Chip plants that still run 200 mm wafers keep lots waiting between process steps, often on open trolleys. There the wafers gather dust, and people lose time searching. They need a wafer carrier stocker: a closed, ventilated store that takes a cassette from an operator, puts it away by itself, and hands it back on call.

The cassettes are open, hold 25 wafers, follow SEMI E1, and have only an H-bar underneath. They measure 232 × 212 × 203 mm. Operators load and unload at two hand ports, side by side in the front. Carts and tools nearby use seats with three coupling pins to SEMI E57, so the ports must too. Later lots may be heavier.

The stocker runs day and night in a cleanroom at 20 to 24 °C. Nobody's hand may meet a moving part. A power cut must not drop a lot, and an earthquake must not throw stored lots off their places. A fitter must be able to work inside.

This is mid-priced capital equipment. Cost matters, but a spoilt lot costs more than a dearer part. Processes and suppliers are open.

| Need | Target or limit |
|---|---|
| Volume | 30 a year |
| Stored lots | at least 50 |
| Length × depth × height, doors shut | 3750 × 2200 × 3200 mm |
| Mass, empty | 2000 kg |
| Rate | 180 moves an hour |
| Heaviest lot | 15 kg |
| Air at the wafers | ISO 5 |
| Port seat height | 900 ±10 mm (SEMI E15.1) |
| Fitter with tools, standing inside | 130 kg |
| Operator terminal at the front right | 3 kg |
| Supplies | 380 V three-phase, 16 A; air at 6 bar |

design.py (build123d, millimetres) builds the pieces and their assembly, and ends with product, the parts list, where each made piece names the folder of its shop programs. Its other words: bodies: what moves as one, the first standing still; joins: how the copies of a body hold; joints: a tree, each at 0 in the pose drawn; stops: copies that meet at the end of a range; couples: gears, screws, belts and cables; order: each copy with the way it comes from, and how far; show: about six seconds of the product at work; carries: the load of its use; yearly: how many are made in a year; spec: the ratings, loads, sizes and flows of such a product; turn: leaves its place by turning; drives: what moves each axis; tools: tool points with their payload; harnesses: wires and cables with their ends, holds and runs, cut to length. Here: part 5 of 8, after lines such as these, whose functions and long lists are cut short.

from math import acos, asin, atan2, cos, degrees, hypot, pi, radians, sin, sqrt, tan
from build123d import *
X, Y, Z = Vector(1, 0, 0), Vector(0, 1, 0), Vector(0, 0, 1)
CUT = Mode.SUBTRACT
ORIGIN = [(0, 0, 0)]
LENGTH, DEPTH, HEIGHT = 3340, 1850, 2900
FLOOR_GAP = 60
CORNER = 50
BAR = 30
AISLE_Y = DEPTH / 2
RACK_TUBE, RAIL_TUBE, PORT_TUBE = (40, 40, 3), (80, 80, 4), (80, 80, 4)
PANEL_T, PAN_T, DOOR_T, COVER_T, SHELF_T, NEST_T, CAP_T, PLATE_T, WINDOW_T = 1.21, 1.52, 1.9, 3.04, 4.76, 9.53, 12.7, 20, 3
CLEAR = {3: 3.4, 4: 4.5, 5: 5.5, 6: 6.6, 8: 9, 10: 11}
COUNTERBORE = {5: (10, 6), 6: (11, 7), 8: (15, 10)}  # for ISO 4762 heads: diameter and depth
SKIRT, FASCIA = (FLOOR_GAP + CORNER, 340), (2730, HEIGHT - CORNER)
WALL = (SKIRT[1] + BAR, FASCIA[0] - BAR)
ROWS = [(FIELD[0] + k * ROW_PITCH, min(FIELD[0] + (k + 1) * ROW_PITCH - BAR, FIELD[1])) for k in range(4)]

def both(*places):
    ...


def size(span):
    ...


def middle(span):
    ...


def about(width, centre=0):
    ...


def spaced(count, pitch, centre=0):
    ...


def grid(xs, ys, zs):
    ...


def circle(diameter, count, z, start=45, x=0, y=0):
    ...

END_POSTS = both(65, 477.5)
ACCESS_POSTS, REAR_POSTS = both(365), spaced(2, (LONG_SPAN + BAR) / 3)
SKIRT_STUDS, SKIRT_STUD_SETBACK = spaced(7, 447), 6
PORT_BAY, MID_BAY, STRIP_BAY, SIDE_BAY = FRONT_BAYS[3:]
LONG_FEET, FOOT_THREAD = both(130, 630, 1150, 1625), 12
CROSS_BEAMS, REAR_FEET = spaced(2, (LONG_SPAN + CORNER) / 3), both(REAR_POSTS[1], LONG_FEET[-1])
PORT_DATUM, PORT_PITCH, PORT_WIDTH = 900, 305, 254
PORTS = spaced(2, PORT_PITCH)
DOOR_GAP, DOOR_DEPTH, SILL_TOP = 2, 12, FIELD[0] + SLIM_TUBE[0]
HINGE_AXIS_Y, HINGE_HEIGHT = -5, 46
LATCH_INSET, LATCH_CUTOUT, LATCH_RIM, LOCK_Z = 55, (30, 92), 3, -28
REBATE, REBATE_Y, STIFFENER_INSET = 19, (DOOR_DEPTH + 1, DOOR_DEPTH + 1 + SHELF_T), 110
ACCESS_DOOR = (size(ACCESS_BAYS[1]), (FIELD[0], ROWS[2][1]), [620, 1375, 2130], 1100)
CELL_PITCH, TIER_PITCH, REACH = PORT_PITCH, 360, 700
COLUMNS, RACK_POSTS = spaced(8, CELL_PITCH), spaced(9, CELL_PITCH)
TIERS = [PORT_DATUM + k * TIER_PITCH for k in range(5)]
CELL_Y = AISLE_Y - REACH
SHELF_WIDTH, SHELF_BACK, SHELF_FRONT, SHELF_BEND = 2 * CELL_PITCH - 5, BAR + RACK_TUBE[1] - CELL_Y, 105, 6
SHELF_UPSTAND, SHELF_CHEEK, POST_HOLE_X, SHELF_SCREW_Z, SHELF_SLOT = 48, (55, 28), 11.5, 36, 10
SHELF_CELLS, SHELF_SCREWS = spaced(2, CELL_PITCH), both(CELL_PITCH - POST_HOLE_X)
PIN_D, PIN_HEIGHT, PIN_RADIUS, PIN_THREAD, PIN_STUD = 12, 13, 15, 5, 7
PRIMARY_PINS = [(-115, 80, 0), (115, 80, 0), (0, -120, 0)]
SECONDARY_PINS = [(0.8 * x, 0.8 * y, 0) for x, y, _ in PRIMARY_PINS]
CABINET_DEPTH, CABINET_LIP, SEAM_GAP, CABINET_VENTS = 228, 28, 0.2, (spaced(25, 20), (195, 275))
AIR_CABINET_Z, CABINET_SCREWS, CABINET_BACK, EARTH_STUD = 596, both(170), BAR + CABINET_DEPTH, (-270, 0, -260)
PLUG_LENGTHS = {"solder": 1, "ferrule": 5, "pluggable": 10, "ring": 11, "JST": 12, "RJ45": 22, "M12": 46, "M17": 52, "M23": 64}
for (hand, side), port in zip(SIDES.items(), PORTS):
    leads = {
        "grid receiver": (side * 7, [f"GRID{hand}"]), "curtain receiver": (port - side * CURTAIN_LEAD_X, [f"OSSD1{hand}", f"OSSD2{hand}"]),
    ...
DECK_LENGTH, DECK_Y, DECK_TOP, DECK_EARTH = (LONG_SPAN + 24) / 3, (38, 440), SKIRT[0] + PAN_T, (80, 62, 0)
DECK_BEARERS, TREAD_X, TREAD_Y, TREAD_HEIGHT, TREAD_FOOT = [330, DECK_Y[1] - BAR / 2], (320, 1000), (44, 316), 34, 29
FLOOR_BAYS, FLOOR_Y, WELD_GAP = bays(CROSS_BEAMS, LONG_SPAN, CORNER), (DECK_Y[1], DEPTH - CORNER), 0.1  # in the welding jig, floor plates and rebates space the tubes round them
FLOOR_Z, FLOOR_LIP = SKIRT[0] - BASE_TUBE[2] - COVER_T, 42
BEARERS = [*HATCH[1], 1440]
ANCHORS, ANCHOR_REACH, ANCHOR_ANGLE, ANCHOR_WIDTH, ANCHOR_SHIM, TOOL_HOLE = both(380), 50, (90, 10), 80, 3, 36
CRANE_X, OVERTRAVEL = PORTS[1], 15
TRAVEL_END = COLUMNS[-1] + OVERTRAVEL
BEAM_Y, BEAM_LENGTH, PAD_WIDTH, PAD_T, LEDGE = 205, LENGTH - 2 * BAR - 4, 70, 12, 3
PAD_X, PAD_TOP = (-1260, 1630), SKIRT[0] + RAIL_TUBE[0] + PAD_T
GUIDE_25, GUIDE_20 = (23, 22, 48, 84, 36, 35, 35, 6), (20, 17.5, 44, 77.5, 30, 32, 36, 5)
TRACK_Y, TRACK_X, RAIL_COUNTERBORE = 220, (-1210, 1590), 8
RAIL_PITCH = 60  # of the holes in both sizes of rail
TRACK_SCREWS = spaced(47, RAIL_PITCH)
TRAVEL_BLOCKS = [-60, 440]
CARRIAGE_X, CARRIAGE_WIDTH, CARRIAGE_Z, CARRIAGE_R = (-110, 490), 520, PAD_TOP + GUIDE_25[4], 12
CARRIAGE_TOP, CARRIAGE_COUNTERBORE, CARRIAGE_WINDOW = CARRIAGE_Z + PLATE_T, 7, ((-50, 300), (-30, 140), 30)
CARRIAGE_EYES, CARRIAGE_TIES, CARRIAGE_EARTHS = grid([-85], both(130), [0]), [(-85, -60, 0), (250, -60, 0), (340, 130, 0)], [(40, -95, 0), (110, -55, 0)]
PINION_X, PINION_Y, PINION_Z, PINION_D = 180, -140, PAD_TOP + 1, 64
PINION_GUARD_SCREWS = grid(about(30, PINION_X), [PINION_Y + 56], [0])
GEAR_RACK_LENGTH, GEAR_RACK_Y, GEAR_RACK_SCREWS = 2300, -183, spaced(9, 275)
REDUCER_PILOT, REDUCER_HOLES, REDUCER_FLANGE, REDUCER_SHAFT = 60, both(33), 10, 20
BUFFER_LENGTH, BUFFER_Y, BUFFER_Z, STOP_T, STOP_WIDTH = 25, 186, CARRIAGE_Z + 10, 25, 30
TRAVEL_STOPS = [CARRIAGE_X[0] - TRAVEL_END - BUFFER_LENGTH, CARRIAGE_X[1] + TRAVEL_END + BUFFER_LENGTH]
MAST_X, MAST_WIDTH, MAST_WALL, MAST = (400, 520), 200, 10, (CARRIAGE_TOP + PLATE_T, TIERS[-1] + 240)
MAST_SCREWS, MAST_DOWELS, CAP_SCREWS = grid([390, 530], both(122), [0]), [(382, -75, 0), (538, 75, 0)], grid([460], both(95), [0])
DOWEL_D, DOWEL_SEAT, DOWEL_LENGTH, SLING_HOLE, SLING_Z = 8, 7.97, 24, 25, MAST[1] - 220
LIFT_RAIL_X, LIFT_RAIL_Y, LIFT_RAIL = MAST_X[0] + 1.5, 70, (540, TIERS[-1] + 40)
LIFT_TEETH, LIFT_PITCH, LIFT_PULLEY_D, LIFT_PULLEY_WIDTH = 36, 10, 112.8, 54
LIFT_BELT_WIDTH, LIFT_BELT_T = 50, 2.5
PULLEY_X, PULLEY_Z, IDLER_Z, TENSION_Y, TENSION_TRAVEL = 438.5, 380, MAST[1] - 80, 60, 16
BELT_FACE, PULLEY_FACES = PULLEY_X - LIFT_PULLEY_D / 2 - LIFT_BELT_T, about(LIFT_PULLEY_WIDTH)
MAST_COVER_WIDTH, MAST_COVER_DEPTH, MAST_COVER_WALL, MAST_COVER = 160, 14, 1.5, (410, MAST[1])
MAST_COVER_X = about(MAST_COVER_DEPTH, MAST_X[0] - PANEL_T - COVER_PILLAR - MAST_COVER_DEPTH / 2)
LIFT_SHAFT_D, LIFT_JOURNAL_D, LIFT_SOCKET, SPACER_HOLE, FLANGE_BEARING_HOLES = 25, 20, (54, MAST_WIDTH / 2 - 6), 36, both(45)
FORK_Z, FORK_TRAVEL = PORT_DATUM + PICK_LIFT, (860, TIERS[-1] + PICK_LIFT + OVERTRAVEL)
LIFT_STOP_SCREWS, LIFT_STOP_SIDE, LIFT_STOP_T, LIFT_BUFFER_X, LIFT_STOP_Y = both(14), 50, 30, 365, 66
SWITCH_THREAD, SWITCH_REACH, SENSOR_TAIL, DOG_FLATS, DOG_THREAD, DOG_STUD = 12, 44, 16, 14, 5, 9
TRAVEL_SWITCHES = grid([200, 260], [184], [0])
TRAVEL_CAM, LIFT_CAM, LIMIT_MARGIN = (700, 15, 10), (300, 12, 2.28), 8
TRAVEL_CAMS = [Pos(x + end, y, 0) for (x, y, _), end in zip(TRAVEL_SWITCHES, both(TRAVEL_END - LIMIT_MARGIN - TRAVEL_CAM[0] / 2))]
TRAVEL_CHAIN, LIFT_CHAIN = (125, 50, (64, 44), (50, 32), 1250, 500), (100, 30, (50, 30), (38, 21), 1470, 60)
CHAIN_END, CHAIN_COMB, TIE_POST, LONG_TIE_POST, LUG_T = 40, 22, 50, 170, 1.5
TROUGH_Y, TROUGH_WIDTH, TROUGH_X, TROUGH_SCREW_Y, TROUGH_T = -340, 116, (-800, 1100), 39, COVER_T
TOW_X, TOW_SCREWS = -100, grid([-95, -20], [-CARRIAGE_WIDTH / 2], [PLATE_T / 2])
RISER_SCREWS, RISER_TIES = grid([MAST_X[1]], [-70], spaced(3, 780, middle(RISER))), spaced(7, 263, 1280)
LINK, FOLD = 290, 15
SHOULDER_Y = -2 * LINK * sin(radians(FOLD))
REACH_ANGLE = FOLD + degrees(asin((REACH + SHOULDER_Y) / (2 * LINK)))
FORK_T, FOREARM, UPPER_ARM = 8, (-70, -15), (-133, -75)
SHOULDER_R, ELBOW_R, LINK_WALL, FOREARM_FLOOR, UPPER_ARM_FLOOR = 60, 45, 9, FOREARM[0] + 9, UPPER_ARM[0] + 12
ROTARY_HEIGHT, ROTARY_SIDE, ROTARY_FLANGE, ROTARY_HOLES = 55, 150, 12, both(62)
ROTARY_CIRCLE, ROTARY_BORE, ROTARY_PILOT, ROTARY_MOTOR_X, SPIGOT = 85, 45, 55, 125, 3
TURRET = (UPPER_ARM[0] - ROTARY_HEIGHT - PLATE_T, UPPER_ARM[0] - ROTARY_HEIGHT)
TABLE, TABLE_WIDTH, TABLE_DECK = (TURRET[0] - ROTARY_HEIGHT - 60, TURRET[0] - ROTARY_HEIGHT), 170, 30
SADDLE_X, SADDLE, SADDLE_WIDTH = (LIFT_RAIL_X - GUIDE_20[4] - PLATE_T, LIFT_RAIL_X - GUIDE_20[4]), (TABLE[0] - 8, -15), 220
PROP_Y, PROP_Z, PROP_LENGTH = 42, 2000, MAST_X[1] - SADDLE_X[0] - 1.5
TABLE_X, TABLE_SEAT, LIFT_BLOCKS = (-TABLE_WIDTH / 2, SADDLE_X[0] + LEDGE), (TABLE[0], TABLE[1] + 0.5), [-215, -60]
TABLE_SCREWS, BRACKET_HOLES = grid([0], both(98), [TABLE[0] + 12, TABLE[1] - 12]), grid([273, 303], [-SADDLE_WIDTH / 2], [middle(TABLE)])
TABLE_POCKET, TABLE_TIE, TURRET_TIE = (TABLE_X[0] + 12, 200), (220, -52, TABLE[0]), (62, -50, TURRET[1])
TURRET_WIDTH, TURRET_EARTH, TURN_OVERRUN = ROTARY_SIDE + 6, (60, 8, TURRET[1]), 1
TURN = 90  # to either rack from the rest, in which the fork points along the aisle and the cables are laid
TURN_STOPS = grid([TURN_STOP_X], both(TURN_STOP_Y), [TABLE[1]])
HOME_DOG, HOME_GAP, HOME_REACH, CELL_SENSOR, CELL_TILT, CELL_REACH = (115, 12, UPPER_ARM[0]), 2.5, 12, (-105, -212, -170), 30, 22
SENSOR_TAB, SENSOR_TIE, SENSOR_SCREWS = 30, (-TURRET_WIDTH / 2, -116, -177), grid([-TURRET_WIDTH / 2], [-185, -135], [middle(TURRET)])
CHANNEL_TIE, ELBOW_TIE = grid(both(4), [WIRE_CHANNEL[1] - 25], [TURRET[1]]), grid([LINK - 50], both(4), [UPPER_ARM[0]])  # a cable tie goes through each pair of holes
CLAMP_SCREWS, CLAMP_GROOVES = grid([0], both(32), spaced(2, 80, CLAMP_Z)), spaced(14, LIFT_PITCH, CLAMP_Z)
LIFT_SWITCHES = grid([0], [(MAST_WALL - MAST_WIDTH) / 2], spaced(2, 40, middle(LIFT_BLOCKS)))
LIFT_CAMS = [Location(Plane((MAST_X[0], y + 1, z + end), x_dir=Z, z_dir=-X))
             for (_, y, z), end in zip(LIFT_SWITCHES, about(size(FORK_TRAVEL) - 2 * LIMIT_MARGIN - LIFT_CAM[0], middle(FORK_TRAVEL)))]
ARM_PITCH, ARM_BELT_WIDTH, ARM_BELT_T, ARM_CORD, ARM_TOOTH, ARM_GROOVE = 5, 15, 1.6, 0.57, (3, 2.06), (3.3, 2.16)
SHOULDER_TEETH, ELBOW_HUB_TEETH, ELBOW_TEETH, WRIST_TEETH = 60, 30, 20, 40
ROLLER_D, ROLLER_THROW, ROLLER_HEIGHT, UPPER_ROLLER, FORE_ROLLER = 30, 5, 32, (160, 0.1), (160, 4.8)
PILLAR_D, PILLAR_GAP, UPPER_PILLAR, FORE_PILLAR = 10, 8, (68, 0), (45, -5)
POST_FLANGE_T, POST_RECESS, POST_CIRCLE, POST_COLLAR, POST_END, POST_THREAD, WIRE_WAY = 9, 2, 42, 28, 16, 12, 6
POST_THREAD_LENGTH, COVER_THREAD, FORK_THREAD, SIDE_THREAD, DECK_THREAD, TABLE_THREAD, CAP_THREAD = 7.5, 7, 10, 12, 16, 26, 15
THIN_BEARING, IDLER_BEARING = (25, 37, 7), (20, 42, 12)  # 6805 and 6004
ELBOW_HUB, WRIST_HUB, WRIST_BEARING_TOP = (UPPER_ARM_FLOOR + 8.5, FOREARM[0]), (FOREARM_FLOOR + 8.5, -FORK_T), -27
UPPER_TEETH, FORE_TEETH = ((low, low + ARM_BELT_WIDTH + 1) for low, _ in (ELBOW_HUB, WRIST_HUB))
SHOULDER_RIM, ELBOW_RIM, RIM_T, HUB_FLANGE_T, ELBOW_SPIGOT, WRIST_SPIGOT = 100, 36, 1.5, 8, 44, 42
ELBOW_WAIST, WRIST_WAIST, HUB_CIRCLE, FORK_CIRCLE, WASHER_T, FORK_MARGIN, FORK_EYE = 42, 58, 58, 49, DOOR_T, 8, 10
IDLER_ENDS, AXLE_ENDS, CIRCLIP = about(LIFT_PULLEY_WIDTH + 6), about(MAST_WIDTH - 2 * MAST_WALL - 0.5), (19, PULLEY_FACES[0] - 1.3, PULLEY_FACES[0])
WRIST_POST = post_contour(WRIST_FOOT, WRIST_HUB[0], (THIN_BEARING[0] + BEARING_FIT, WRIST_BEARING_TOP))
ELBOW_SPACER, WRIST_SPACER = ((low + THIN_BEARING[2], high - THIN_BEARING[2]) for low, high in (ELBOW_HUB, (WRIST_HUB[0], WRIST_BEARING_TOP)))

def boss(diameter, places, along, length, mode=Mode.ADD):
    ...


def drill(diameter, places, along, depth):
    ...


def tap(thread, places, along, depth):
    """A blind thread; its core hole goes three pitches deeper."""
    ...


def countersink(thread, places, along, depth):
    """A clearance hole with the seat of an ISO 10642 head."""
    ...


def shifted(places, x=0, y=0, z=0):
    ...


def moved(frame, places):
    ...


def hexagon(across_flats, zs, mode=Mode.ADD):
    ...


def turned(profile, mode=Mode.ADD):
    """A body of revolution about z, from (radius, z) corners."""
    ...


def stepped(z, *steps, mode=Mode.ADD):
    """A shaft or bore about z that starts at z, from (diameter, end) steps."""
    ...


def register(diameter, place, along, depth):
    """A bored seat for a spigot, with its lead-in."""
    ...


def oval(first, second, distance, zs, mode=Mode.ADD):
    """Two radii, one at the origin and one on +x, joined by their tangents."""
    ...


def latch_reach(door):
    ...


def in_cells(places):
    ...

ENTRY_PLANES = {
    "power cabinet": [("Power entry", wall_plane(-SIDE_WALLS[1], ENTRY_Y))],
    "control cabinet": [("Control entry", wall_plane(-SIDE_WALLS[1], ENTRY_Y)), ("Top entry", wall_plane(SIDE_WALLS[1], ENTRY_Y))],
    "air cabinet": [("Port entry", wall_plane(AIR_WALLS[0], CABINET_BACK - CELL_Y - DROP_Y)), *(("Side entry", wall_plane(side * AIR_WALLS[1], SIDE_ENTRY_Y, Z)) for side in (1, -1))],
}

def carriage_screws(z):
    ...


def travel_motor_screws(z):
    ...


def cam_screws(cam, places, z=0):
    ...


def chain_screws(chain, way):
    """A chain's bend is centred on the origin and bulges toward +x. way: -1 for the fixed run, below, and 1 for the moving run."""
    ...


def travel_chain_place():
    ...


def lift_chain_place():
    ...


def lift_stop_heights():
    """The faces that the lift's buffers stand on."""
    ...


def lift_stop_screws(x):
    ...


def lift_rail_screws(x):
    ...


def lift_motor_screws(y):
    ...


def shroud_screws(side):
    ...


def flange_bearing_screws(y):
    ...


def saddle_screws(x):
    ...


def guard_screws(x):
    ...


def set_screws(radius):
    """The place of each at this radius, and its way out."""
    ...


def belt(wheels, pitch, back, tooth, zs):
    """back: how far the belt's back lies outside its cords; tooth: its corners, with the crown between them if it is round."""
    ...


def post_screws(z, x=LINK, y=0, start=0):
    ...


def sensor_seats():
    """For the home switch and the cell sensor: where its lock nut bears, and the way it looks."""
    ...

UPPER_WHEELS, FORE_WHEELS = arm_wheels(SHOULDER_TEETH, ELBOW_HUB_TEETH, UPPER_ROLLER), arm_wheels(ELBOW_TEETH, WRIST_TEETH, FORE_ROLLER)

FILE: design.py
def cover_screws(first, z):
    """Places on the walls of a link that narrows from the radius first."""
    lean = asin((first - ELBOW_R) / LINK)
    return [(x, side * (first - LINK_WALL / 2 - x * sin(lean)) / cos(lean), z) for x in (40, LINK - 60) for side in (-1, 1)]


def roller_screw(roller, z):
    return [(roller[0] + ROLLER_THROW, roller[1], z)]


def link(first, zs, floor, roller, pillar):
    """The pillar carries the sensor's wires over the fixed pulley."""
    oval(first, ELBOW_R, LINK, zs)
    oval(first - LINK_WALL, ELBOW_R - LINK_WALL, LINK, (floor, zs[1]), CUT)
    boss(PILLAR_D, [(*pillar, floor)], Z, zs[1] - PILLAR_GAP - floor)
    register(ROTARY_PILOT, (LINK, 0, floor), -Z, POST_RECESS)
    countersink(5, post_screws(zs[0]), Z, floor - zs[0])
    drill(5, roller_screw(roller, zs[0]), Z, floor - zs[0])
    tap(3, cover_screws(first, zs[1]), -Z, COVER_THREAD)


def link_cover(first, opening):
    oval(first, ELBOW_R, LINK, (0, COVER_T))
    drill(opening, [(LINK, 0, 0)], Z, COVER_T)
    countersink(3, cover_screws(first, COVER_T), -Z, COVER_T)


def make_upper_arm():
    with BuildPart() as piece:
        link(SHOULDER_R, UPPER_ARM, UPPER_ARM_FLOOR, UPPER_ROLLER, UPPER_PILLAR)
        register(ROTARY_PILOT, (0, 0, UPPER_ARM[0]), Z, UPPER_ARM_FLOOR - UPPER_ARM[0])
        drill(CLEAR[6], circle(ROTARY_CIRCLE, 4, UPPER_ARM[0]), Z, UPPER_ARM_FLOOR - UPPER_ARM[0])
        drill(DOG_THREAD, [HOME_DOG], Z, UPPER_ARM_FLOOR - UPPER_ARM[0])
        drill(CLEAR[4], ELBOW_TIE, Z, UPPER_ARM_FLOOR - UPPER_ARM[0])
    return piece.part


def make_forearm():
    with BuildPart() as piece:
        link(ELBOW_R, FOREARM, FOREARM_FLOOR, FORE_ROLLER, FORE_PILLAR)
        register(ELBOW_SPIGOT, (0, 0, FOREARM[0]), Z, FOREARM_FLOOR - FOREARM[0])
        drill(CLEAR[5], circle(HUB_CIRCLE, 4, FOREARM[0]), Z, FOREARM_FLOOR - FOREARM[0])
    return piece.part


def make_upper_arm_cover():
    with BuildPart() as piece:
        link_cover(SHOULDER_R, 72)
    return piece.part


def make_forearm_cover():
    with BuildPart() as piece:
        link_cover(ELBOW_R, 60)
    return piece.part


def arm_belt(wheels):
    (width, height), root = ARM_TOOTH, -ARM_CORD
    flank = [(root, width / 2), (root - height + width / 2, width / 2)]
    belt(wheels, ARM_PITCH, ARM_BELT_T - ARM_CORD, [*((x, -y) for x, y in flank), (root - height, 0), *flank[::-1]], about(ARM_BELT_WIDTH))


def make_upper_arm_belt():
    with BuildPart() as piece:
        arm_belt(UPPER_WHEELS)
    return piece.part


def make_forearm_belt():
    with BuildPart() as piece:
        arm_belt(FORE_WHEELS)
    return piece.part


def make_fork():  # secondary pins to SEMI E57
    with BuildPart() as piece:
        with BuildSketch():
            Polygon(*(pin[:2] for pin in reversed(SECONDARY_PINS)), align=None)
            offset(amount=FORK_MARGIN)
        extrude(amount=FORK_T, dir=-Z)
        drill(PIN_THREAD, SECONDARY_PINS, -Z, FORK_T)
        register(WRIST_SPIGOT, (0, 0, -FORK_T), Z, SPIGOT - 0.5)
        countersink(4, circle(FORK_CIRCLE, 4, 0), -Z, FORK_T)
        drill(FORK_EYE, ORIGIN, -Z, FORK_T)
    return piece.part


# ---- Screws; the head bears at z = 0 and the shank points to -z
# Every thread of the crane, its track, the shutters and the coupling pins gets a medium locking compound, but not the lift prop's.
# Threads in tube walls and sheet are 2.5 pitches long at least, and are tightened to 1.2 (M4), 1.9 (M5) or 4 N m (M6) at most.

def cap_screw(d, length):
    head, key = {3: (5.5, 2.5), 4: (7, 3), 5: (8.5, 4), 6: (10, 5), 8: (13, 6), 10: (16, 8)}[d]
    with BuildPart() as piece:
        stepped(-length, (d, 0), (head, d))
        hexagon(key, (0.45 * d, d), CUT)
    return piece.part


def button_screw(d, length):
    head, key = {3: (5.7, 2), 4: (7.6, 2.5), 5: (9.5, 3), 6: (10.5, 4)}[d]
    with BuildPart() as piece:
        turned([(0, -length), (d / 2, -length), (d / 2, 0), (head / 2, 0), (head / 2, 0.1 * d), (0.4 * head, 0.35 * d), (0.42 * d, 0.55 * d), (0, 0.55 * d)])
        hexagon(key, (0.15 * d, d), CUT)
    return piece.part


def sunk_screw(d, length):
    with BuildPart() as piece:
        turned([(0, -length), (d / 2, -length), (d / 2, -0.62 * d), (1.12 * d, 0), (0, 0)])
        hexagon({3: 2, 4: 2.5, 5: 3, 6: 4}[d], (-0.45 * d, 0), CUT)
    return piece.part


def set_screw(d, length):
    with BuildPart() as piece:
        turned([(0, -length), (0.4 * d, -length), (d / 2, 0.1 * d - length), (d / 2, 0), (0, 0)])
        hexagon(d / 2, (-0.4 * d, 0), CUT)
    return piece.part


# ---- Layout: where each copy stands, what it moves with, and when it goes in

PLACES, BODIES = {}, {"frame": []}
TAGS, CONTROLS, FRAMES, FANS = {}, {}, {}, []  # what the wiring ends on: devices by tag, buttons by place, the crane's frames, the fans
JOINS, JOINTS, STOPS, COUPLES, DRIVES = [], [], [], [], []
HOME = Location()


def facing(point, way, x_dir=None):
    return Location(Plane(point, x_dir=x_dir, z_dir=way))


def numbers(vector):
    return [round(v, 4) + 0.0 for v in vector]


def join(kind, copies, *others):
    JOINS.extend([copy, other, kind] for copy in copies for other in others)


class Station:
    """A harness's end, which has a name, or one of its holds; start: where the free cable begins."""

    def __init__(self, module, name, start, entry):
        self.module, self.name, self.start, self.entry = module, name, Vector(start), entry

    def to(self, x=None, y=None, z=None):
        """The start, moved to the coordinates that are given."""
        return self.module.point([own if other is None else other for own, other in zip(self.start, (x, y, z))])


class Module:
    """A sub-assembly: its steps, the frame that its places are given in, and the body that its copies belong to."""

    def __init__(self, name, place=HOME, body="frame", steps=None):
        self.name, self.place, self.body = name, place, body
        self.steps = [] if steps is None else steps

    def at(self, place=HOME, body=None):
        return Module(self.name, self.place * place, body or self.body, self.steps)

    def point(self, point):
        return numbers((self.place * Pos(*point)).position)

    def way(self, way):
        return numbers((self.place * Location(way)).position - self.place.position)

    def copies(self, piece, places=(HOME,)):
        names = []
        for place in places:
            PLACES.setdefault(piece, []).append(self.place * (place if isinstance(place, Location) else Location(place)))
            names.append(f"{piece}-{len(PLACES[piece])}")
        BODIES.setdefault(self.body, []).extend(names)
        return names

    def step(self, names, way=Z, travel=80, then=None):
        """then: a second move on the way out."""
        moves = {"from": self.way(way), "travel": travel} if then is None else {"path": [self.way(way * travel), self.way(then)]}
        self.steps.append({"put": list(names), **moves})
        return names

    def put(self, piece, places=(HOME,), way=Z, travel=80):
        return self.step(self.copies(piece, places), way, travel)

    def one(self, piece, place=HOME, way=Z, travel=80):
        return self.put(piece, [place], way, travel)[0]

    def screw(self, piece, points, way, travel=None, singly=False, then=None):
        """Screws, or other threaded pieces, that bear at the points and come from the side of way."""
        names = self.copies(piece, [facing(point, way) for point in points])
        for some in [[name] for name in names] if singly else [names]:
            self.step(some, way, travel or int(piece.rpartition("x")[2]) + 4, then)
        return names

    def take(self, module, way=Z, travel=100, then=None):
        self.steps.append({"group": module.name, "steps": module.steps})
        self.step(["@" + module.name], way, travel, then)

    def joint(self, name, kind, on, moves, at, axis, **more):
        JOINTS.append({"name": name, "type": kind, "on": on, "moves": moves, "at": self.point(at), "axis": self.way(axis), **more})

    def end(self, name, copy, by, at, out, row=None, **more):
        row = row or (Y if out.X else X)
        entry = {"on": copy, "by": by, "at": self.point(at), "out": self.way(out), "row": self.way(row), **more}
        return Station(self, name, Vector(at) + out * PLUG_LENGTHS.get(by.split()[0], 0), entry)

    def hold(self, at, along, **by):
        return Station(self, None, at, {**by, "at": self.point(at), "along": self.way(along)})


# Each wall is laid out as seen from outside: x along it, y inward
FRONT, REAR = HOME, Location((0, DEPTH, 0), (0, 0, 180))
LEFT, RIGHT = Location((-LENGTH / 2, AISLE_Y, 0), (0, 0, -90)), Location((LENGTH / 2, AISLE_Y, 0), (0, 0, 90))
UPSIDE_DOWN = Rot(0, 180, 0)
TIE_RING, TOP_RING = ["Long ring"] * 2 + ["End ring"] * 2, ["Top long beam"] * 2 + ["Top end beam"] * 2
CORNERS = [Location(point, (0, 0, turn)) for point, turn in zip(grid(about(LENGTH - CORNER), about(DEPTH - CORNER, AISLE_Y), [0]), (0, -90, 90, 180))]
machine = Module("machine")
power, control, air = (
    Module(name, Location((x, CABINET_BACK, z), (0, 0, 180)))
    for name, x, z in zip(ENTRY_PLANES, (*both(middle(SIDE_BAY)), 0), (middle(ROWS[0]), middle(ROWS[0]), AIR_CABINET_Z))
)


def ring(module, pieces, place):
    """Four mitred members: front, rear, left, right."""
    members = [module.copies(piece, [wall * place])[0] for piece, wall in zip(pieces, (FRONT, REAR, LEFT, RIGHT))]
    join("weld", module.step(members[:2]), *module.step(members[2:]))
    return members


def storey(module, lower, corner, z, studs, *upper_ring):
    """Corners and studs on a ring, and the ring on top of them."""
    corners = module.put(corner, [Pos(0, 0, z) * place for place in CORNERS])
    rows = [module.at(wall).put(piece, grid(xs, [y], [z])) if xs else [] for wall, (piece, xs, y) in zip((FRONT, REAR, LEFT, RIGHT), studs)]
    upper = ring(module, *upper_ring)
    for k in range(4):
        join("weld", rows[k], lower[k], upper[k])
        join("weld", [corners[k]], lower[k % 2], upper[k % 2])


def across(x, z, width):
    """The place of a member that lies from front to rear."""
    return Location((x + width / 2, AISLE_Y, z), (0, 0, 90))


def lay_earth_stud(module, sheet, t):
    join("press", [module.one("Earth stud", (0, 0, -t), -Z, 70)], sheet)
    module.screw("Earth nut", [(0, 0, LUG_T)], Z, CABINET_DEPTH)


def lay_base():
    """Base, walls and roof are TIG weldments, ground flush outside, that are screwed together."""
    base = Module("base")
    lower = ring(base, ("Base long beam", "Base rear beam", "Base end beam", "Base access beam"), Pos(0, 0, FLOOR_GAP))
    cross = base.put("Base cross beam", [across(x, FLOOR_GAP, CORNER) for x in CROSS_BEAMS])
    join("weld", cross, *lower[:2])
    flanks, bearers = ([lower[2], cross[0]], cross, [cross[1], lower[3]]), []
    for bay, piece, beams in zip(FLOOR_BAYS, ("Floor plate", "Middle floor plate", "Floor plate"), flanks):
        bearers.append(base.put("Floor bearer", [(middle(bay), y - RACK_TUBE[1] / 2, FLOOR_Z - RACK_TUBE[0]) for y in BEARERS]))
        join("weld", bearers[-1], *beams)
        join("weld", [base.one(piece, (middle(bay), 0, FLOOR_Z))], lower[1], *beams, *bearers[-1])
    for side, piece in ((-1, "Front rail pad"), (1, "Rear rail pad")):
        y = AISLE_Y + side * BEAM_Y
        beam = base.one("Rail beam", (0, y - RAIL_TUBE[1] / 2, SKIRT[0]))
        seat = base.one(piece, (0, y, PAD_TOP - PAD_T))
        join("weld", [beam], seat, *cross, *lower[2:])
        stops = [Location((x, AISLE_Y + side * BUFFER_Y, PAD_TOP), (0, 0, turn)) for x, turn in zip(TRAVEL_STOPS, (180, 0))]
        join("weld", base.put("Travel stop", stops), seat)
    for x, bay, beams in zip(spaced(3, DECK_LENGTH), FLOOR_BAYS, flanks):
        joists = base.put("Deck bearer", [(middle(bay), y - BAR / 2, SKIRT[0] - BAR) for y in DECK_BEARERS])
        join("weld", joists, *beams)
        join("weld", [base.one("Cable deck", (x, 0, SKIRT[0]))], lower[0], *beams, *joists)
    lay_earth_stud(base.at(Pos(-DECK_LENGTH, 0, DECK_TOP) * Pos(*DECK_EARTH)), "Cable deck-1", PAN_T)
    for wall, beam in zip((LEFT, RIGHT), lower[2:]):
        join("weld", base.at(wall).put("Anchor lug", grid(ANCHORS, [CORNER], [ANCHOR_SHIM]), -Z, 50), beam)
    studs = [("Skirt stud", SKIRT_STUDS, SKIRT_STUD_SETBACK), ("Base stud", REAR_POSTS, 0), ("Base stud", END_POSTS, 0), ("Base stud", [0], 0)]
    storey(base, lower, "Base corner", SKIRT[0], studs, TIE_RING, Pos(0, 0, SKIRT[1]))
    rows = zip((FRONT, REAR, LEFT, RIGHT), (LONG_FEET, REAR_FEET, END_POSTS, both(BEAM_Y)))
    feet = [foot for wall, xs in rows for foot in moved(wall, grid(xs, [CORNER / 2], [0]))]
    base.put("Levelling foot", feet + shifted(grid(CROSS_BEAMS, both(BEAM_Y), [0]), y=AISLE_Y), -Z, 40)
    machine.take(base)
    join("rests", [machine.one("Floor hatch", (0, 0, FLOOR_Z), Z, 300)], *bearers[1][:2])


def lay_guide(module, name, rail, block_piece, place, offsets, body, way):
    """A rail, which comes with its blocks on it."""
    guide = Module(name, module.place * place, module.body)
    guide.step(guide.copies(rail) + guide.at(body=body).copies(block_piece, grid(offsets, [0], [0])))
    module.take(guide, way, 60)


def screw_rails(module, piece, points, way, block_piece, along):
    """The blocks are pushed aside along their rails for the screws that lie under them."""
    blocks = PLACES[block_piece]
    covered = [point for point in points if any((place.position - Vector(module.point(point))).length < RAIL_PITCH for place in blocks)]
    module.screw(piece, [point for point in points if point not in covered], way, 35)
    module.screw(piece, covered, way, 35)
    module.steps[-1]["aside"] = {f"{block_piece}-{k + 1}": module.way(5 * RAIL_PITCH * along) for k in range(len(blocks))}


def lay_bearing(module, kind, z, inner, outer, way):
    """inner, outer: the body that each ring belongs to."""
    rings = [module.at(body=body).copies(f"{kind} bearing {ring}", [(0, 0, z)])[0] for ring, body in (("inner", inner), ("outer", outer))]
    module.step(rings, way, 50)
    return rings


def lay_chain(module, name, chain, body, sheets):
    """An energy chain, as its fixed run and the loop that goes with body. sheets: the thickness of what each end is screwed to."""
    # It is one jointed chain, whose bend moves half as far as the slide
    module.step(module.copies(f"{name} chain run") + module.at(body=body).copies(f"{name} chain loop"), Z, 50, then=Vector(0, -200, 300) if name == "Travel" else None)
    for way, t, end in zip((-1, 1), sheets, (module, module.at(body=body))):
        end.screw("Button screw M5x12", shifted(chain_screws(chain, way), z=-t), -Z, 70, singly=True)


def lay_travel():
    aisle = machine.at(Pos(0, AISLE_Y, 0))
    for y, name in zip(both(TRACK_Y), ("front guide", "rear guide")):
        lay_guide(aisle, name, "Travel rail", "Travel block", Pos(middle(TRACK_X), y, PAD_TOP), [CRANE_X + x - middle(TRACK_X) for x in TRAVEL_BLOCKS], "carriage", Z)
    screw_rails(aisle, "Cap screw M6x25", shifted(grid(TRACK_SCREWS, both(TRACK_Y), [PAD_TOP + GUIDE_25[1] - RAIL_COUNTERBORE]), middle(TRACK_X)), Z, "Travel block", X)
    rack = aisle.one("Gear rack", (PINION_X, GEAR_RACK_Y, PAD_TOP))
    aisle.screw("Cap screw M6x20", shifted(grid(GEAR_RACK_SCREWS, [GEAR_RACK_Y], [PAD_TOP + 20 - RAIL_COUNTERBORE]), PINION_X), Z, 35)
    buffers = [aisle.screw("Buffer", grid([x], both(BUFFER_Y), [BUFFER_Z]), way, 20)[0] for x, way in zip(TRAVEL_STOPS, (X, -X))]
    aisle.one("Chain trough", (0, TROUGH_Y, SKIRT[0]))
    aisle.screw("Button screw M5x8", grid(CROSS_BEAMS, [TROUGH_Y + TROUGH_SCREW_Y], [SKIRT[0] + TROUGH_T]), Z)
    aisle.at(Pos(0, 0, PAD_TOP)).put("Travel cam", TRAVEL_CAMS)
    aisle.screw("Sunk screw M5x20", cam_screws(TRAVEL_CAM, TRAVEL_CAMS, PAD_TOP + TRAVEL_CAM[2]), Z)

    crane = Module("carriage", CRANE, "carriage")
    carriage = crane.one("Carriage", (0, 0, CARRIAGE_Z))
    drive = crane.at(Location((PINION_X, PINION_Y, 0), (0, 0, 180)))
    rotor, FRAMES["travel motor"] = drive.at(body="travel pinion"), drive.at(Pos(0, 0, CARRIAGE_TOP))
    motor = drive.step(drive.copies("Travel motor", [(0, 0, CARRIAGE_TOP)]) + rotor.copies("Travel motor shaft", [(0, 0, CARRIAGE_TOP)]))
    crane.screw("Cap screw M6x25", travel_motor_screws(CARRIAGE_TOP + REDUCER_FLANGE), Z, singly=True)
    pinion = rotor.one("Travel pinion", (0, 0, PINION_Z), -Z, 40)
    rotor.one("End washer", (0, 0, PINION_Z - WASHER_T), -Z, 20)
    rotor.screw("Button screw M6x12", [(0, 0, PINION_Z - WASHER_T)], -Z)
    crane.one("Pinion guard", (0, 0, CARRIAGE_Z), -Z)
    crane.screw("Button screw M5x8", shifted(PINION_GUARD_SCREWS, z=CARRIAGE_Z - DOOR_T), -Z)
    crane.one("Tow arm", (0, 0, CARRIAGE_Z), -Y)
    crane.screw("Button screw M6x12", shifted(TOW_SCREWS, y=-COVER_T, z=CARRIAGE_Z), -Y)
    crane.screw("Limit switch", shifted(TRAVEL_SWITCHES, z=CARRIAGE_TOP), Z, 50)
    crane.put("Tie post", [Location(place, (0, 0, turn)) for place, turn in zip(shifted(CARRIAGE_TIES, z=CARRIAGE_TOP), (0, 0, 90))], Z, 15)
    crane.screw("Button screw M6x12", shifted(CARRIAGE_EARTHS, z=CARRIAGE_TOP + LUG_T), Z)
    join("press", crane.put("Dowel", shifted(MAST_DOWELS, z=CARRIAGE_TOP - DOWEL_LENGTH / 2), Z, 20), carriage)
    machine.take(crane)
    machine.at(CRANE, "carriage").screw("Cap screw M6x20", carriage_screws(CARRIAGE_TOP - CARRIAGE_COUNTERBORE), Z, 35)

    ends = [-TRAVEL_END - CRANE_X, TRAVEL_END - CRANE_X]
    crane.joint("travel", "slide", "frame", "carriage", (0, 0, CARRIAGE_Z), X, range=ends)
    drive.joint("travel pinion", "hinge", "carriage", "travel pinion", (0, 0, CARRIAGE_TOP), Z)
    # An axis that comes onto its cam too fast is braked short of its buffers, which take the last 0.2 m/s: travel in 0.6 of 0.7 m, lift in 0.23 of 0.3 m
    STOPS.extend({"joint": "travel", "at": end, "between": [carriage, buffer]} for end, buffer in zip(ends, buffers))
    COUPLES.append({"follows": "travel pinion", "drive": "travel", "ratio": -360 / (pi * PINION_D), "between": [pinion, rack], "unit": True})
    # 4.8 N m x 5 x 0.95 on a pitch radius of 32; without current the brake stops the crane in 0.6 m, too gently to tip the carrier
    DRIVES.append({"joint": "travel", "by": motor, "rated": 700, "peak": 2100, "speed": 2000, "brake": True})


def lay_mast():
    mast = Module("mast", CRANE, "carriage")
    foot = mast.one("Mast foot", (0, 0, CARRIAGE_TOP))
    join("weld", [mast.one("Mast")], foot)
    mast.put("Lift cam", LIFT_CAMS, -X)
    mast.screw("Sunk screw M3x8", cam_screws(LIFT_CAM, LIFT_CAMS, LIFT_CAM[2]), -X)
    for y, name in zip(both(LIFT_RAIL_Y), ("front lift guide", "rear lift guide")):
        place = facing((LIFT_RAIL_X, y, middle(LIFT_RAIL)), -X, Z)
        lay_guide(mast, name, "Lift rail", "Lift block", place, [FORK_Z + z - middle(LIFT_RAIL) for z in LIFT_BLOCKS], "lift", -X)
    screw_rails(mast, "Cap screw M5x20", lift_rail_screws(LIFT_RAIL_X - GUIDE_20[1] + RAIL_COUNTERBORE), -X, "Lift block", Z)
    low, high = lift_stop_heights()
    mast.put("Lift stop", grid([0], [LIFT_STOP_Y], [low - LIFT_STOP_T / 2, high + LIFT_STOP_T / 2]), -X)
    mast.screw("Cap screw M8x50", lift_stop_screws(MAST_X[0] - LIFT_STOP_SIDE + COUNTERBORE[8][1]), -X, 65)
    buffers = [mast.screw("Buffer", [(LIFT_BUFFER_X, LIFT_STOP_Y, z)], way, 20)[0] for z, way in ((low, Z), (high, -Z))]

    axis, side = mast.at(facing((PULLEY_X, 0, PULLEY_Z), Y, X)), MAST_WIDTH / 2
    drum = axis.at(body="lift pulley")
    pulley = drum.one("Lift pulley", HOME, -X, 140)
    keyed = Module("lift shaft", drum.place, drum.body)
    keyed.one("Lift shaft")
    keyed.one("Key", HOME, X, 20)
    drum.take(keyed, Z, 250)
    drum.one("Pulley spacer", HOME, -Z, 120)
    outboard = Location((0, 0, -side), (0, 180, 0))
    axis.step(axis.copies("Flange bearing housing", [outboard]) + drum.copies("Flange bearing ring", [outboard]), -Z, 50)
    for place, way in set_screws(LIFT_JOURNAL_D / 2 + 6):
        drum.at(outboard).screw("Set screw M6x6", [place], way)
    mast.screw("Cap screw M10x25", flange_bearing_screws(-side - 11), -Y)
    FRAMES["lift motor"] = axis.at(Location((0, 0, side), (0, 0, 180)))
    motor = axis.step(FRAMES["lift motor"].copies("Lift motor") + drum.copies("Lift motor shaft", [(0, 0, side)]))
    mast.screw("Cap screw M6x20", lift_motor_screws(side + REDUCER_FLANGE), Y, singly=True)

    head = Module("idler", CRANE * facing((PULLEY_X, 0, IDLER_Z), Y, X), "carriage")
    idler = head.at(body="idler").one("Idler")
    half = LIFT_PULLEY_WIDTH / 2
    rings = [lay_bearing(head, "Idler", z, "carriage", "idler", way) for z, way in ((-half, -Z), (half - IDLER_BEARING[2], Z))]
    axle = head.one("Idler axle", HOME, Z, 125)
    join("snap", head.put("Circlip", [(0, 0, CIRCLIP[1])], -Z), axle)
    for inner, outer in rings:
        join("press", [inner], axle)
        join("press", [outer], idler)
    mast.take(head, Z, 160)
    belt_copy = mast.copies("Lift belt", [facing((PULLEY_X, 0, PULLEY_Z), Y, Z)])
    mast.steps.append({"put": belt_copy, "in_place": "threaded"})  # an open length whose ends meet in the clamp, drawn as a loop
    for guard in ("Pulley guard", "Idler guard"):
        mast.one(guard, HOME, -X)
    mast.screw("Cover pillar", guard_screws(MAST_X[0] - PANEL_T), -X, 40)
    mast.one("Mast cap", (0, 0, MAST[1]))
    mast.screw("Cap screw M5x25", shifted(CAP_SCREWS, z=MAST[1] + CAP_T), Z)
    mast.screw("Cap screw M8x100", grid([PULLEY_X], both(TENSION_Y), [MAST[1] + CAP_T]), Z)
    for side in (1, -1):
        mast.screw("Cap screw M8x25", [(PULLEY_X, side * MAST_WIDTH / 2, IDLER_Z)], side * Y)

    lift = mast.at(Pos(0, 0, FORK_Z), "lift")
    clamp = lift.one("Belt clamp", (BELT_FACE + LIFT_BELT_T, 0, 0), Z, 20)
    saddle = Module("saddle", lift.place, "lift")
    plate = saddle.one("Saddle")
    saddle.one("Lift table", HOME, -X)
    saddle.screw("Cap screw M8x40", shifted(TABLE_SCREWS, SADDLE_X[1]), X)
    saddle.screw("Limit switch", shifted(LIFT_SWITCHES, SADDLE_X[0]), -X, 50)
    saddle.one("Chain bracket", HOME, -Y)
    saddle.screw("Button screw M6x12", shifted(BRACKET_HOLES, y=-COVER_T), -Y)
    saddle.one("Long tie post", Pos(*TABLE_TIE) * UPSIDE_DOWN, -Z, 15)
    mast.take(saddle, -X)
    lift.screw("Cap screw M5x20", saddle_screws(SADDLE_X[0] + COUNTERBORE[5][1]), -X, 30)
    lift.screw("Cap screw M6x35", shifted(CLAMP_SCREWS, SADDLE_X[0] + COUNTERBORE[6][1]), -X, 46)
    mast.one("Mast cover", HOME, Z, size(MAST_COVER) + 50)
    mast.screw("Button screw M5x8", guard_screws(MAST_COVER_X[1] - MAST_COVER_WALL), -X, 25)
    for side in (-1, 1):
        mast.one("Mast shroud", Location((0, 0, middle(LIFT_RAIL)), (90 - 90 * side, 0, 0)), side * Y)
        mast.screw("Button screw M5x12", shifted(shroud_screws(side), y=side * DOOR_T), side * Y)
    mast.screw("Lift prop", [(middle(MAST_X), MAST_WIDTH / 2, PROP_Z)], Y, PROP_LENGTH + 10)

    crane = machine.at(CRANE, "carriage")
    crane.take(mast)
    crane.screw("Cap screw M10x35", shifted(MAST_SCREWS, z=MAST[0]), Z)
    crane.one("Riser tray", HOME, -Y, 100)
    crane.screw("Button screw M5x12", shifted(RISER_SCREWS, DOOR_T), X)
    lay_chain(machine.at(CRANE * travel_chain_place()), "Travel", TRAVEL_CHAIN, "carriage", (TROUGH_T, COVER_T))
    lay_chain(crane.at(lift_chain_place()), "Lift", LIFT_CHAIN, "lift", (DOOR_T, COVER_T))
    ends = [z - FORK_Z for z in FORK_TRAVEL]
    crane.joint("lift", "slide", "carriage", "lift", (MAST_X[0], 0, FORK_Z), Z, range=ends)
    axis.joint("lift pulley", "hinge", "carriage", "lift pulley", (0, 0, 0), Z)
    head.joint("idler", "hinge", "carriage", "idler", (0, 0, 0), Z)
    STOPS.extend({"joint": "lift", "at": end, "between": [plate, buffer]} for end, buffer in zip(ends, buffers))
    COUPLES.append({"follows": "lift pulley", "drive": "lift", "ratio": 360 / (LIFT_TEETH * LIFT_PITCH), "between": [pulley, clamp], "belt": belt_copy[0]})
    COUPLES.append({"follows": "idler", "drive": "lift pulley", "between": [idler, pulley], "belt": belt_copy[0]})
    # 6.4 N m x 10 x 0.95 on a pitch radius of 57.3
    DRIVES.append({"joint": "lift", "by": motor, "rated": 1050, "peak": 3150, "speed": 1800, "brake": True})


def lay_rotary(module, kind, place, body, angle=0):
    seat = module.at(place)
    unit = seat.step(seat.copies(f"{kind} reducer") + seat.at(body=body).copies(f"{kind} output", [Rot(0, 0, angle)]), Z, 200)
    seat.screw("Cap screw M8x25", grid(ROTARY_HOLES, ROTARY_HOLES, [ROTARY_FLANGE]), Z)
    return unit


def lay_post(module, plate, post, place, underside):
    """A plate or link, with the post that is screwed into its recess from below."""
    group = Module(plate.lower(), module.place, module.body)
    group.one(plate)
    copy = group.one(post, place)
    group.at(place).screw("Sunk screw M5x16", post_screws(underside, 0), -Z)
    module.take(group, Z, 60)
    return copy


def lay_nut(module, washer, z):
    module.one(washer, (0, 0, z), Z, 30)
    module.screw("Post nut", [(0, 0, z + WASHER_T)], Z, 25)


def lay_fixed_pulley(module, name, teeth):
    module.one("Arm key", (0, 0, middle(teeth)), X, 10)
    pulley = module.one(f"{name} pulley")
    lay_nut(module, f"{name} flange", teeth[1])
    return pulley


def lay_hub(module, name, spacer, post, post_body):
    """A toothed hub on two ball bearings, with a spacer between their inner rings."""
    hub = Module(f"{name.lower()} hub", module.place, module.body)
    copy = hub.one(f"{name} hub")
    lower = lay_bearing(hub, "Arm", spacer[0] - THIN_BEARING[2], post_body, module.body, -Z)
    hub.at(body=post_body).one(f"{name} spacer", (0, 0, spacer[0]))
    for inner, outer in (lower, lay_bearing(hub, "Arm", spacer[1], post_body, module.body, Z)):
        join("press", [inner], post)
        join("press", [outer], copy)
    module.take(hub)
    return copy


def lay_belt(module, name, teeth, roller, floor, hub, hub_joint):
    """A link's belt and its tension roller."""
    belt_copy, joint = module.copies(f"{name} belt", [(0, 0, middle(teeth))]), f"{name.lower()} roller"
    module.steps.append({"put": belt_copy, "in_place": "threaded"})  # it is endless, and is slipped over its pulleys while slack
    unit = module.step(module.copies("Tension eccentric", [(*roller, floor)]) + module.at(body=joint).copies("Tension roller", [(*roller, floor)]))
    module.screw("Cap screw M5x40", roller_screw(roller, floor + ROLLER_HEIGHT), Z)
    module.joint(joint, "hinge", module.body, joint, (*roller, middle(teeth)), Z)
    COUPLES.append({"follows": joint, "drive": hub_joint, "between": [unit[1], hub], "belt": belt_copy[0], "crossed": True})  # it runs on the belt's back
    return belt_copy[0]


def lay_cover(module, name, first, top):
    module.one(f"{name} cover", (0, 0, top))
    module.screw("Sunk screw M3x8", cover_screws(first, top + COVER_T), Z)


def lay_turret_sensors(turret):
    sensors = Module("turret sensors", turret.place, turret.body)
    sensors.one("Sensor bracket")
    for piece, (seat, way) in zip(("Home switch", "Cell sensor"), sensor_seats()):
        sensors.screw(piece, [seat], -way, 25)
    turret.take(sensors, -X)
    turret.screw("Button screw M5x12", shifted(SENSOR_SCREWS, -COVER_T), -X, 50)

def lay_arm():
    lift = machine.at(CRANE * Pos(0, 0, FORK_Z), "lift")
    stops = lift.screw("Turn stop", TURN_STOPS, Z, 25)
    turn_unit = lay_rotary(lift, "Turn", Pos(0, 0, TABLE[1]), "turret")
    turret, on_shoulder = lift.at(Rot(0, 0, -TURN), "turret"), Location((0, SHOULDER_Y, 0), (0, 0, -90))
    lay_post(turret, "Turret plate", "Shoulder post", on_shoulder, TURRET[0])
    turret.screw("Cap screw M6x30", circle(ROTARY_CIRCLE, 4, TURRET[1]), Z)
    shoulder = turret.at(on_shoulder)
    reach_unit = lay_rotary(shoulder, "Reach", Pos(0, 0, TURRET[1]), "upper arm", -FOLD)
    turret.one("Tie post", Location(TURRET_TIE, (0, 0, -45)), Z, 15)
    turret.screw("Button screw M6x12", shifted([TURRET_EARTH], z=LUG_T), Z)

    upper = shoulder.at(Rot(0, 0, 270 - FOLD), "upper arm")
    elbow_post = lay_post(upper, "Upper arm", "Elbow post", Pos(LINK, 0, 0), UPPER_ARM[0])
    upper.screw("Cap screw M6x25", circle(ROTARY_CIRCLE, 4, UPPER_ARM_FLOOR), Z)
    upper.screw("Home dog", [HOME_DOG], -Z, 12)
    lay_turret_sensors(turret)
    shoulder_pulley = lay_fixed_pulley(shoulder, "Shoulder", UPPER_TEETH)
    elbow = upper.at(Pos(LINK, 0, 0))
    fore = elbow.at(Rot(0, 0, 2 * FOLD - 180), "forearm")
    elbow_hub = lay_hub(fore, "Elbow", ELBOW_SPACER, elbow_post, "upper arm")
    upper_belt = lay_belt(upper, "Upper arm", UPPER_TEETH, UPPER_ROLLER, UPPER_ARM_FLOOR, elbow_hub, "elbow")
    lay_cover(upper, "Upper arm", SHOULDER_R, UPPER_ARM[1])

    wrist_post = lay_post(fore, "Forearm", "Wrist post", Pos(LINK, 0, 0), FOREARM[0])
    fore.screw("Cap screw M5x16", circle(HUB_CIRCLE, 4, FOREARM_FLOOR), Z)
    elbow_pulley = lay_fixed_pulley(elbow, "Elbow", FORE_TEETH)
    wrist = fore.at(Pos(LINK, 0, 0))
    hand = wrist.at(Rot(0, 0, -FOLD), "fork")
    wrist_hub = lay_hub(hand, "Wrist", WRIST_SPACER, wrist_post, "forearm")
    lay_nut(wrist, "Wrist washer", WRIST_BEARING_TOP)
    wrist.screw("Fork sensor", [(0, 0, WRIST_POST[-1][1])], Z, 25)
    fore_belt = lay_belt(fore, "Forearm", FORE_TEETH, FORE_ROLLER, FOREARM_FLOOR, wrist_hub, "wrist")
    lay_cover(fore, "Forearm", ELBOW_R, FOREARM[1])
    hand.one("Fork")
    hand.screw("Sunk screw M4x16", circle(FORK_CIRCLE, 4, 0), Z)
    SEATS.append((hand, hand.screw("Coupling pin", SECONDARY_PINS, Z, 10), -X))
    FRAMES.update({"lift": lift, "turret": turret, "shoulder": shoulder, "upper arm": upper, "forearm": fore})

    ends = both(TURN + TURN_OVERRUN)
    lift.joint("turn", "hinge", "lift", "turret", (0, 0, TURRET[0]), -Z, range=ends)
    STOPS.extend({"joint": "turn", "at": end, "between": ["Turret plate-1", stop]} for end, stop in zip(ends, stops))
    shoulder.joint("reach", "hinge", "turret", "upper arm", (0, 0, UPPER_ARM[0]), Z, range=[0, REACH_ANGLE])
    elbow.joint("elbow", "hinge", "upper arm", "forearm", (0, 0, ELBOW_HUB[1]), Z, range=[-REACH_ANGLE * SHOULDER_TEETH / ELBOW_HUB_TEETH, 0])
    wrist.joint("wrist", "hinge", "forearm", "fork", (0, 0, WRIST_BEARING_TOP), Z)
    COUPLES.append({"follows": "elbow", "drive": "reach", "ratio": -SHOULDER_TEETH / ELBOW_HUB_TEETH, "between": [elbow_hub, shoulder_pulley], "belt": upper_belt})
    COUPLES.append({"follows": "wrist", "drive": "elbow", "ratio": -ELBOW_TEETH / WRIST_TEETH, "between": [wrist_hub, elbow_pulley], "belt": fore_belt})
    # 1.27 and 2.39 N m x 50 x 0.8
    DRIVES.append({"joint": "turn", "by": turn_unit, "rated": 50, "peak": 150, "speed": 180, "brake": False})
    # The reach drive's current limit is set to 45 N m at the joint, so that a blocked fork stalls before the upper arm's belt jumps
    DRIVES.append({"joint": "reach", "by": reach_unit, "rated": 95, "peak": 280, "speed": 75, "brake": False})


def wall_frame(wall, edges, edge_x, bottom, top, posts, fields):
    """posts: (piece, x); fields: for each bay, the (piece, z) of its rails. Gives the uprights, the rails by bay and height, and the bottom and top rail."""
    first = wall.one(edges[0], (-edge_x, 0, 0), Y)
    plates = wall.step(wall.copies(bottom, [(0, 0, WALL[0])]) + wall.copies(top, [Pos(0, 0, WALL[1]) * UPSIDE_DOWN]), Y)
    last = wall.one(edges[1], (edge_x, 0, 0), Y)
    uprights = [first, *wall.step([wall.copies(piece, [(x, 0, 0)])[0] for piece, x in posts], Y), last]
    join("weld", uprights, *plates)
    rails = {}
    for k, (bay, members) in enumerate(fields):
        for piece, z in members:
            rails[k, z] = wall.copies(piece, [(middle(bay), 0, z)])[0]
            join("weld", [rails[k, z]], *uprights[k:k + 2])
    if rails:
        wall.step(rails.values(), Y)
    return uprights, rails, plates


def lay_rack(wall, posts, plates, rails, wall_bays):
    """posts: (piece, foot) from the middle outward; each is welded to the rails that it crosses."""
    copies = []
    for x in RACK_POSTS:
        piece, foot = posts[round(abs(x) / CELL_PITCH)]
        copies += wall.copies(piece, [(x, BAR, 0)])
        crossed = [rail for (k, z), rail in rails.items() if z >= foot and wall_bays[k][0] < x < wall_bays[k][1]]
        join("weld", copies[-1:], *crossed, *(plates if foot == WALL[0] else plates[1:]))
    return wall.step(copies, Y)


def lay_combs(wall, posts, kinds):
    for post, x, kind in zip(posts[1::2], RACK_POSTS[1::2], kinds):
        join("weld", [wall.one(f"{kind} shelf comb", (x + RACK_TUBE[0] / 2, CELL_Y, 0), Y)], post)


def lay_shelves(wall, shelves, stored=()):
    places = [(middle(COLUMNS[column:]), CELL_Y, TIERS[tier]) for column, tier in shelves]
    wall.put("Shelf", places, Y)
    screws = grid(SHELF_SCREWS, [SHELF_BACK + SHELF_T], [SHELF_SCREW_Z])
    wall.screw("Button screw M6x12", [point for place in places for point in shifted(screws, *place)], Y)
    pins = wall.screw("Coupling pin", [point for place in places for point in shifted(in_cells(PRIMARY_PINS), *place)], Z, 10)
    for column, tier in stored:
        first = shelves.index((column, tier)) * len(in_cells(PRIMARY_PINS))
        SEATS.append((wall.at(Pos(COLUMNS[column], CELL_Y, TIERS[tier])), pins[first:first + len(PRIMARY_PINS)], Y))


def hang_door(wall, name, piece, door, post, edge, way):
    """The hinges are welded on with the bare frame; their pins are drawn for coating. post, edge: the side of the opening that the leaf hangs on."""
    line = wall.at(Pos(edge + way * DOOR_GAP / 2, 0, 0))
    leaf, hand = line.at(body=name), HOME if way > 0 else UPSIDE_DOWN
    copy = leaf.one(piece, HOME, -Y)
    places = [Pos(0, 0, z) * hand for z in door[2]]
    fixed, moving = line.copies("Hinge frame leaf", places), leaf.copies("Hinge door leaf", places)
    line.step(fixed + moving, -Y)
    join("weld", fixed, post)
    join("weld", moving, copy)
    if door == ACCESS_DOOR:
        join("weld", leaf.put("Door stiffener", [(way * (door[0] - STIFFENER_INSET), DOOR_T, 0)], Y), copy)
    line.joint(name, "hinge", "frame", name, (0, HINGE_AXIS_Y, door[3]), -way * Z, range=[0, 180], after={f"{name} latch": 90}, holds_by="hand")
    STOPS.append({"joint": name, "at": 180, "between": [moving[0], fixed[0]]})
    return copy


def fit_door(wall, name, copy, seal, door, edge, way):
    """Seal and latch go on the coated leaf."""
    line = wall.at(Pos(edge + way * DOOR_GAP / 2, 0, 0))
    leaf, hand = line.at(body=name), HOME if way > 0 else UPSIDE_DOWN
    strip = wall.at(body=name).copies(seal, [(edge + way * door[0] / 2, 0, 0)])
    wall.steps.append({"put": strip, "in_place": "wound"})  # it is stuck on from its roll, round the open leaf, after coating
    join("glue", strip, copy)
    at = (way * latch_reach(door), 0, door[3])
    # Every cabinet leaf needs a key. The access door is held by its guard lock instead, and a fitter in the aisle turns its cam by hand
    kind, place = ("Latch", Pos(*at) * hand) if door == ACCESS_DOOR else ("Left lock" if way > 0 else "Lock", at)
    latch = line.step(leaf.copies(f"{kind} housing", [place]) + line.at(body=f"{name} latch").copies(f"{kind} handle", [place]), -Y, 60)
    rim = line.point((at[0] + way * (LATCH_CUTOUT[0] / 2 + LATCH_RIM), 0, at[2]))
    wall.steps[-1]["turn"] = {"at": rim, "axis": line.way(way * Z), "angle": 88}  # it is hooked in from outside, cam first
    join("snap", latch[:1], copy)
    line.joint(f"{name} latch", "hinge", name, f"{name} latch", at, way * Y, range=[0, 90], holds_by=latch)


def on_nests(places):
    return [place for port in PORTS for place in shifted(places, port, CELL_Y, PORT_DATUM)]
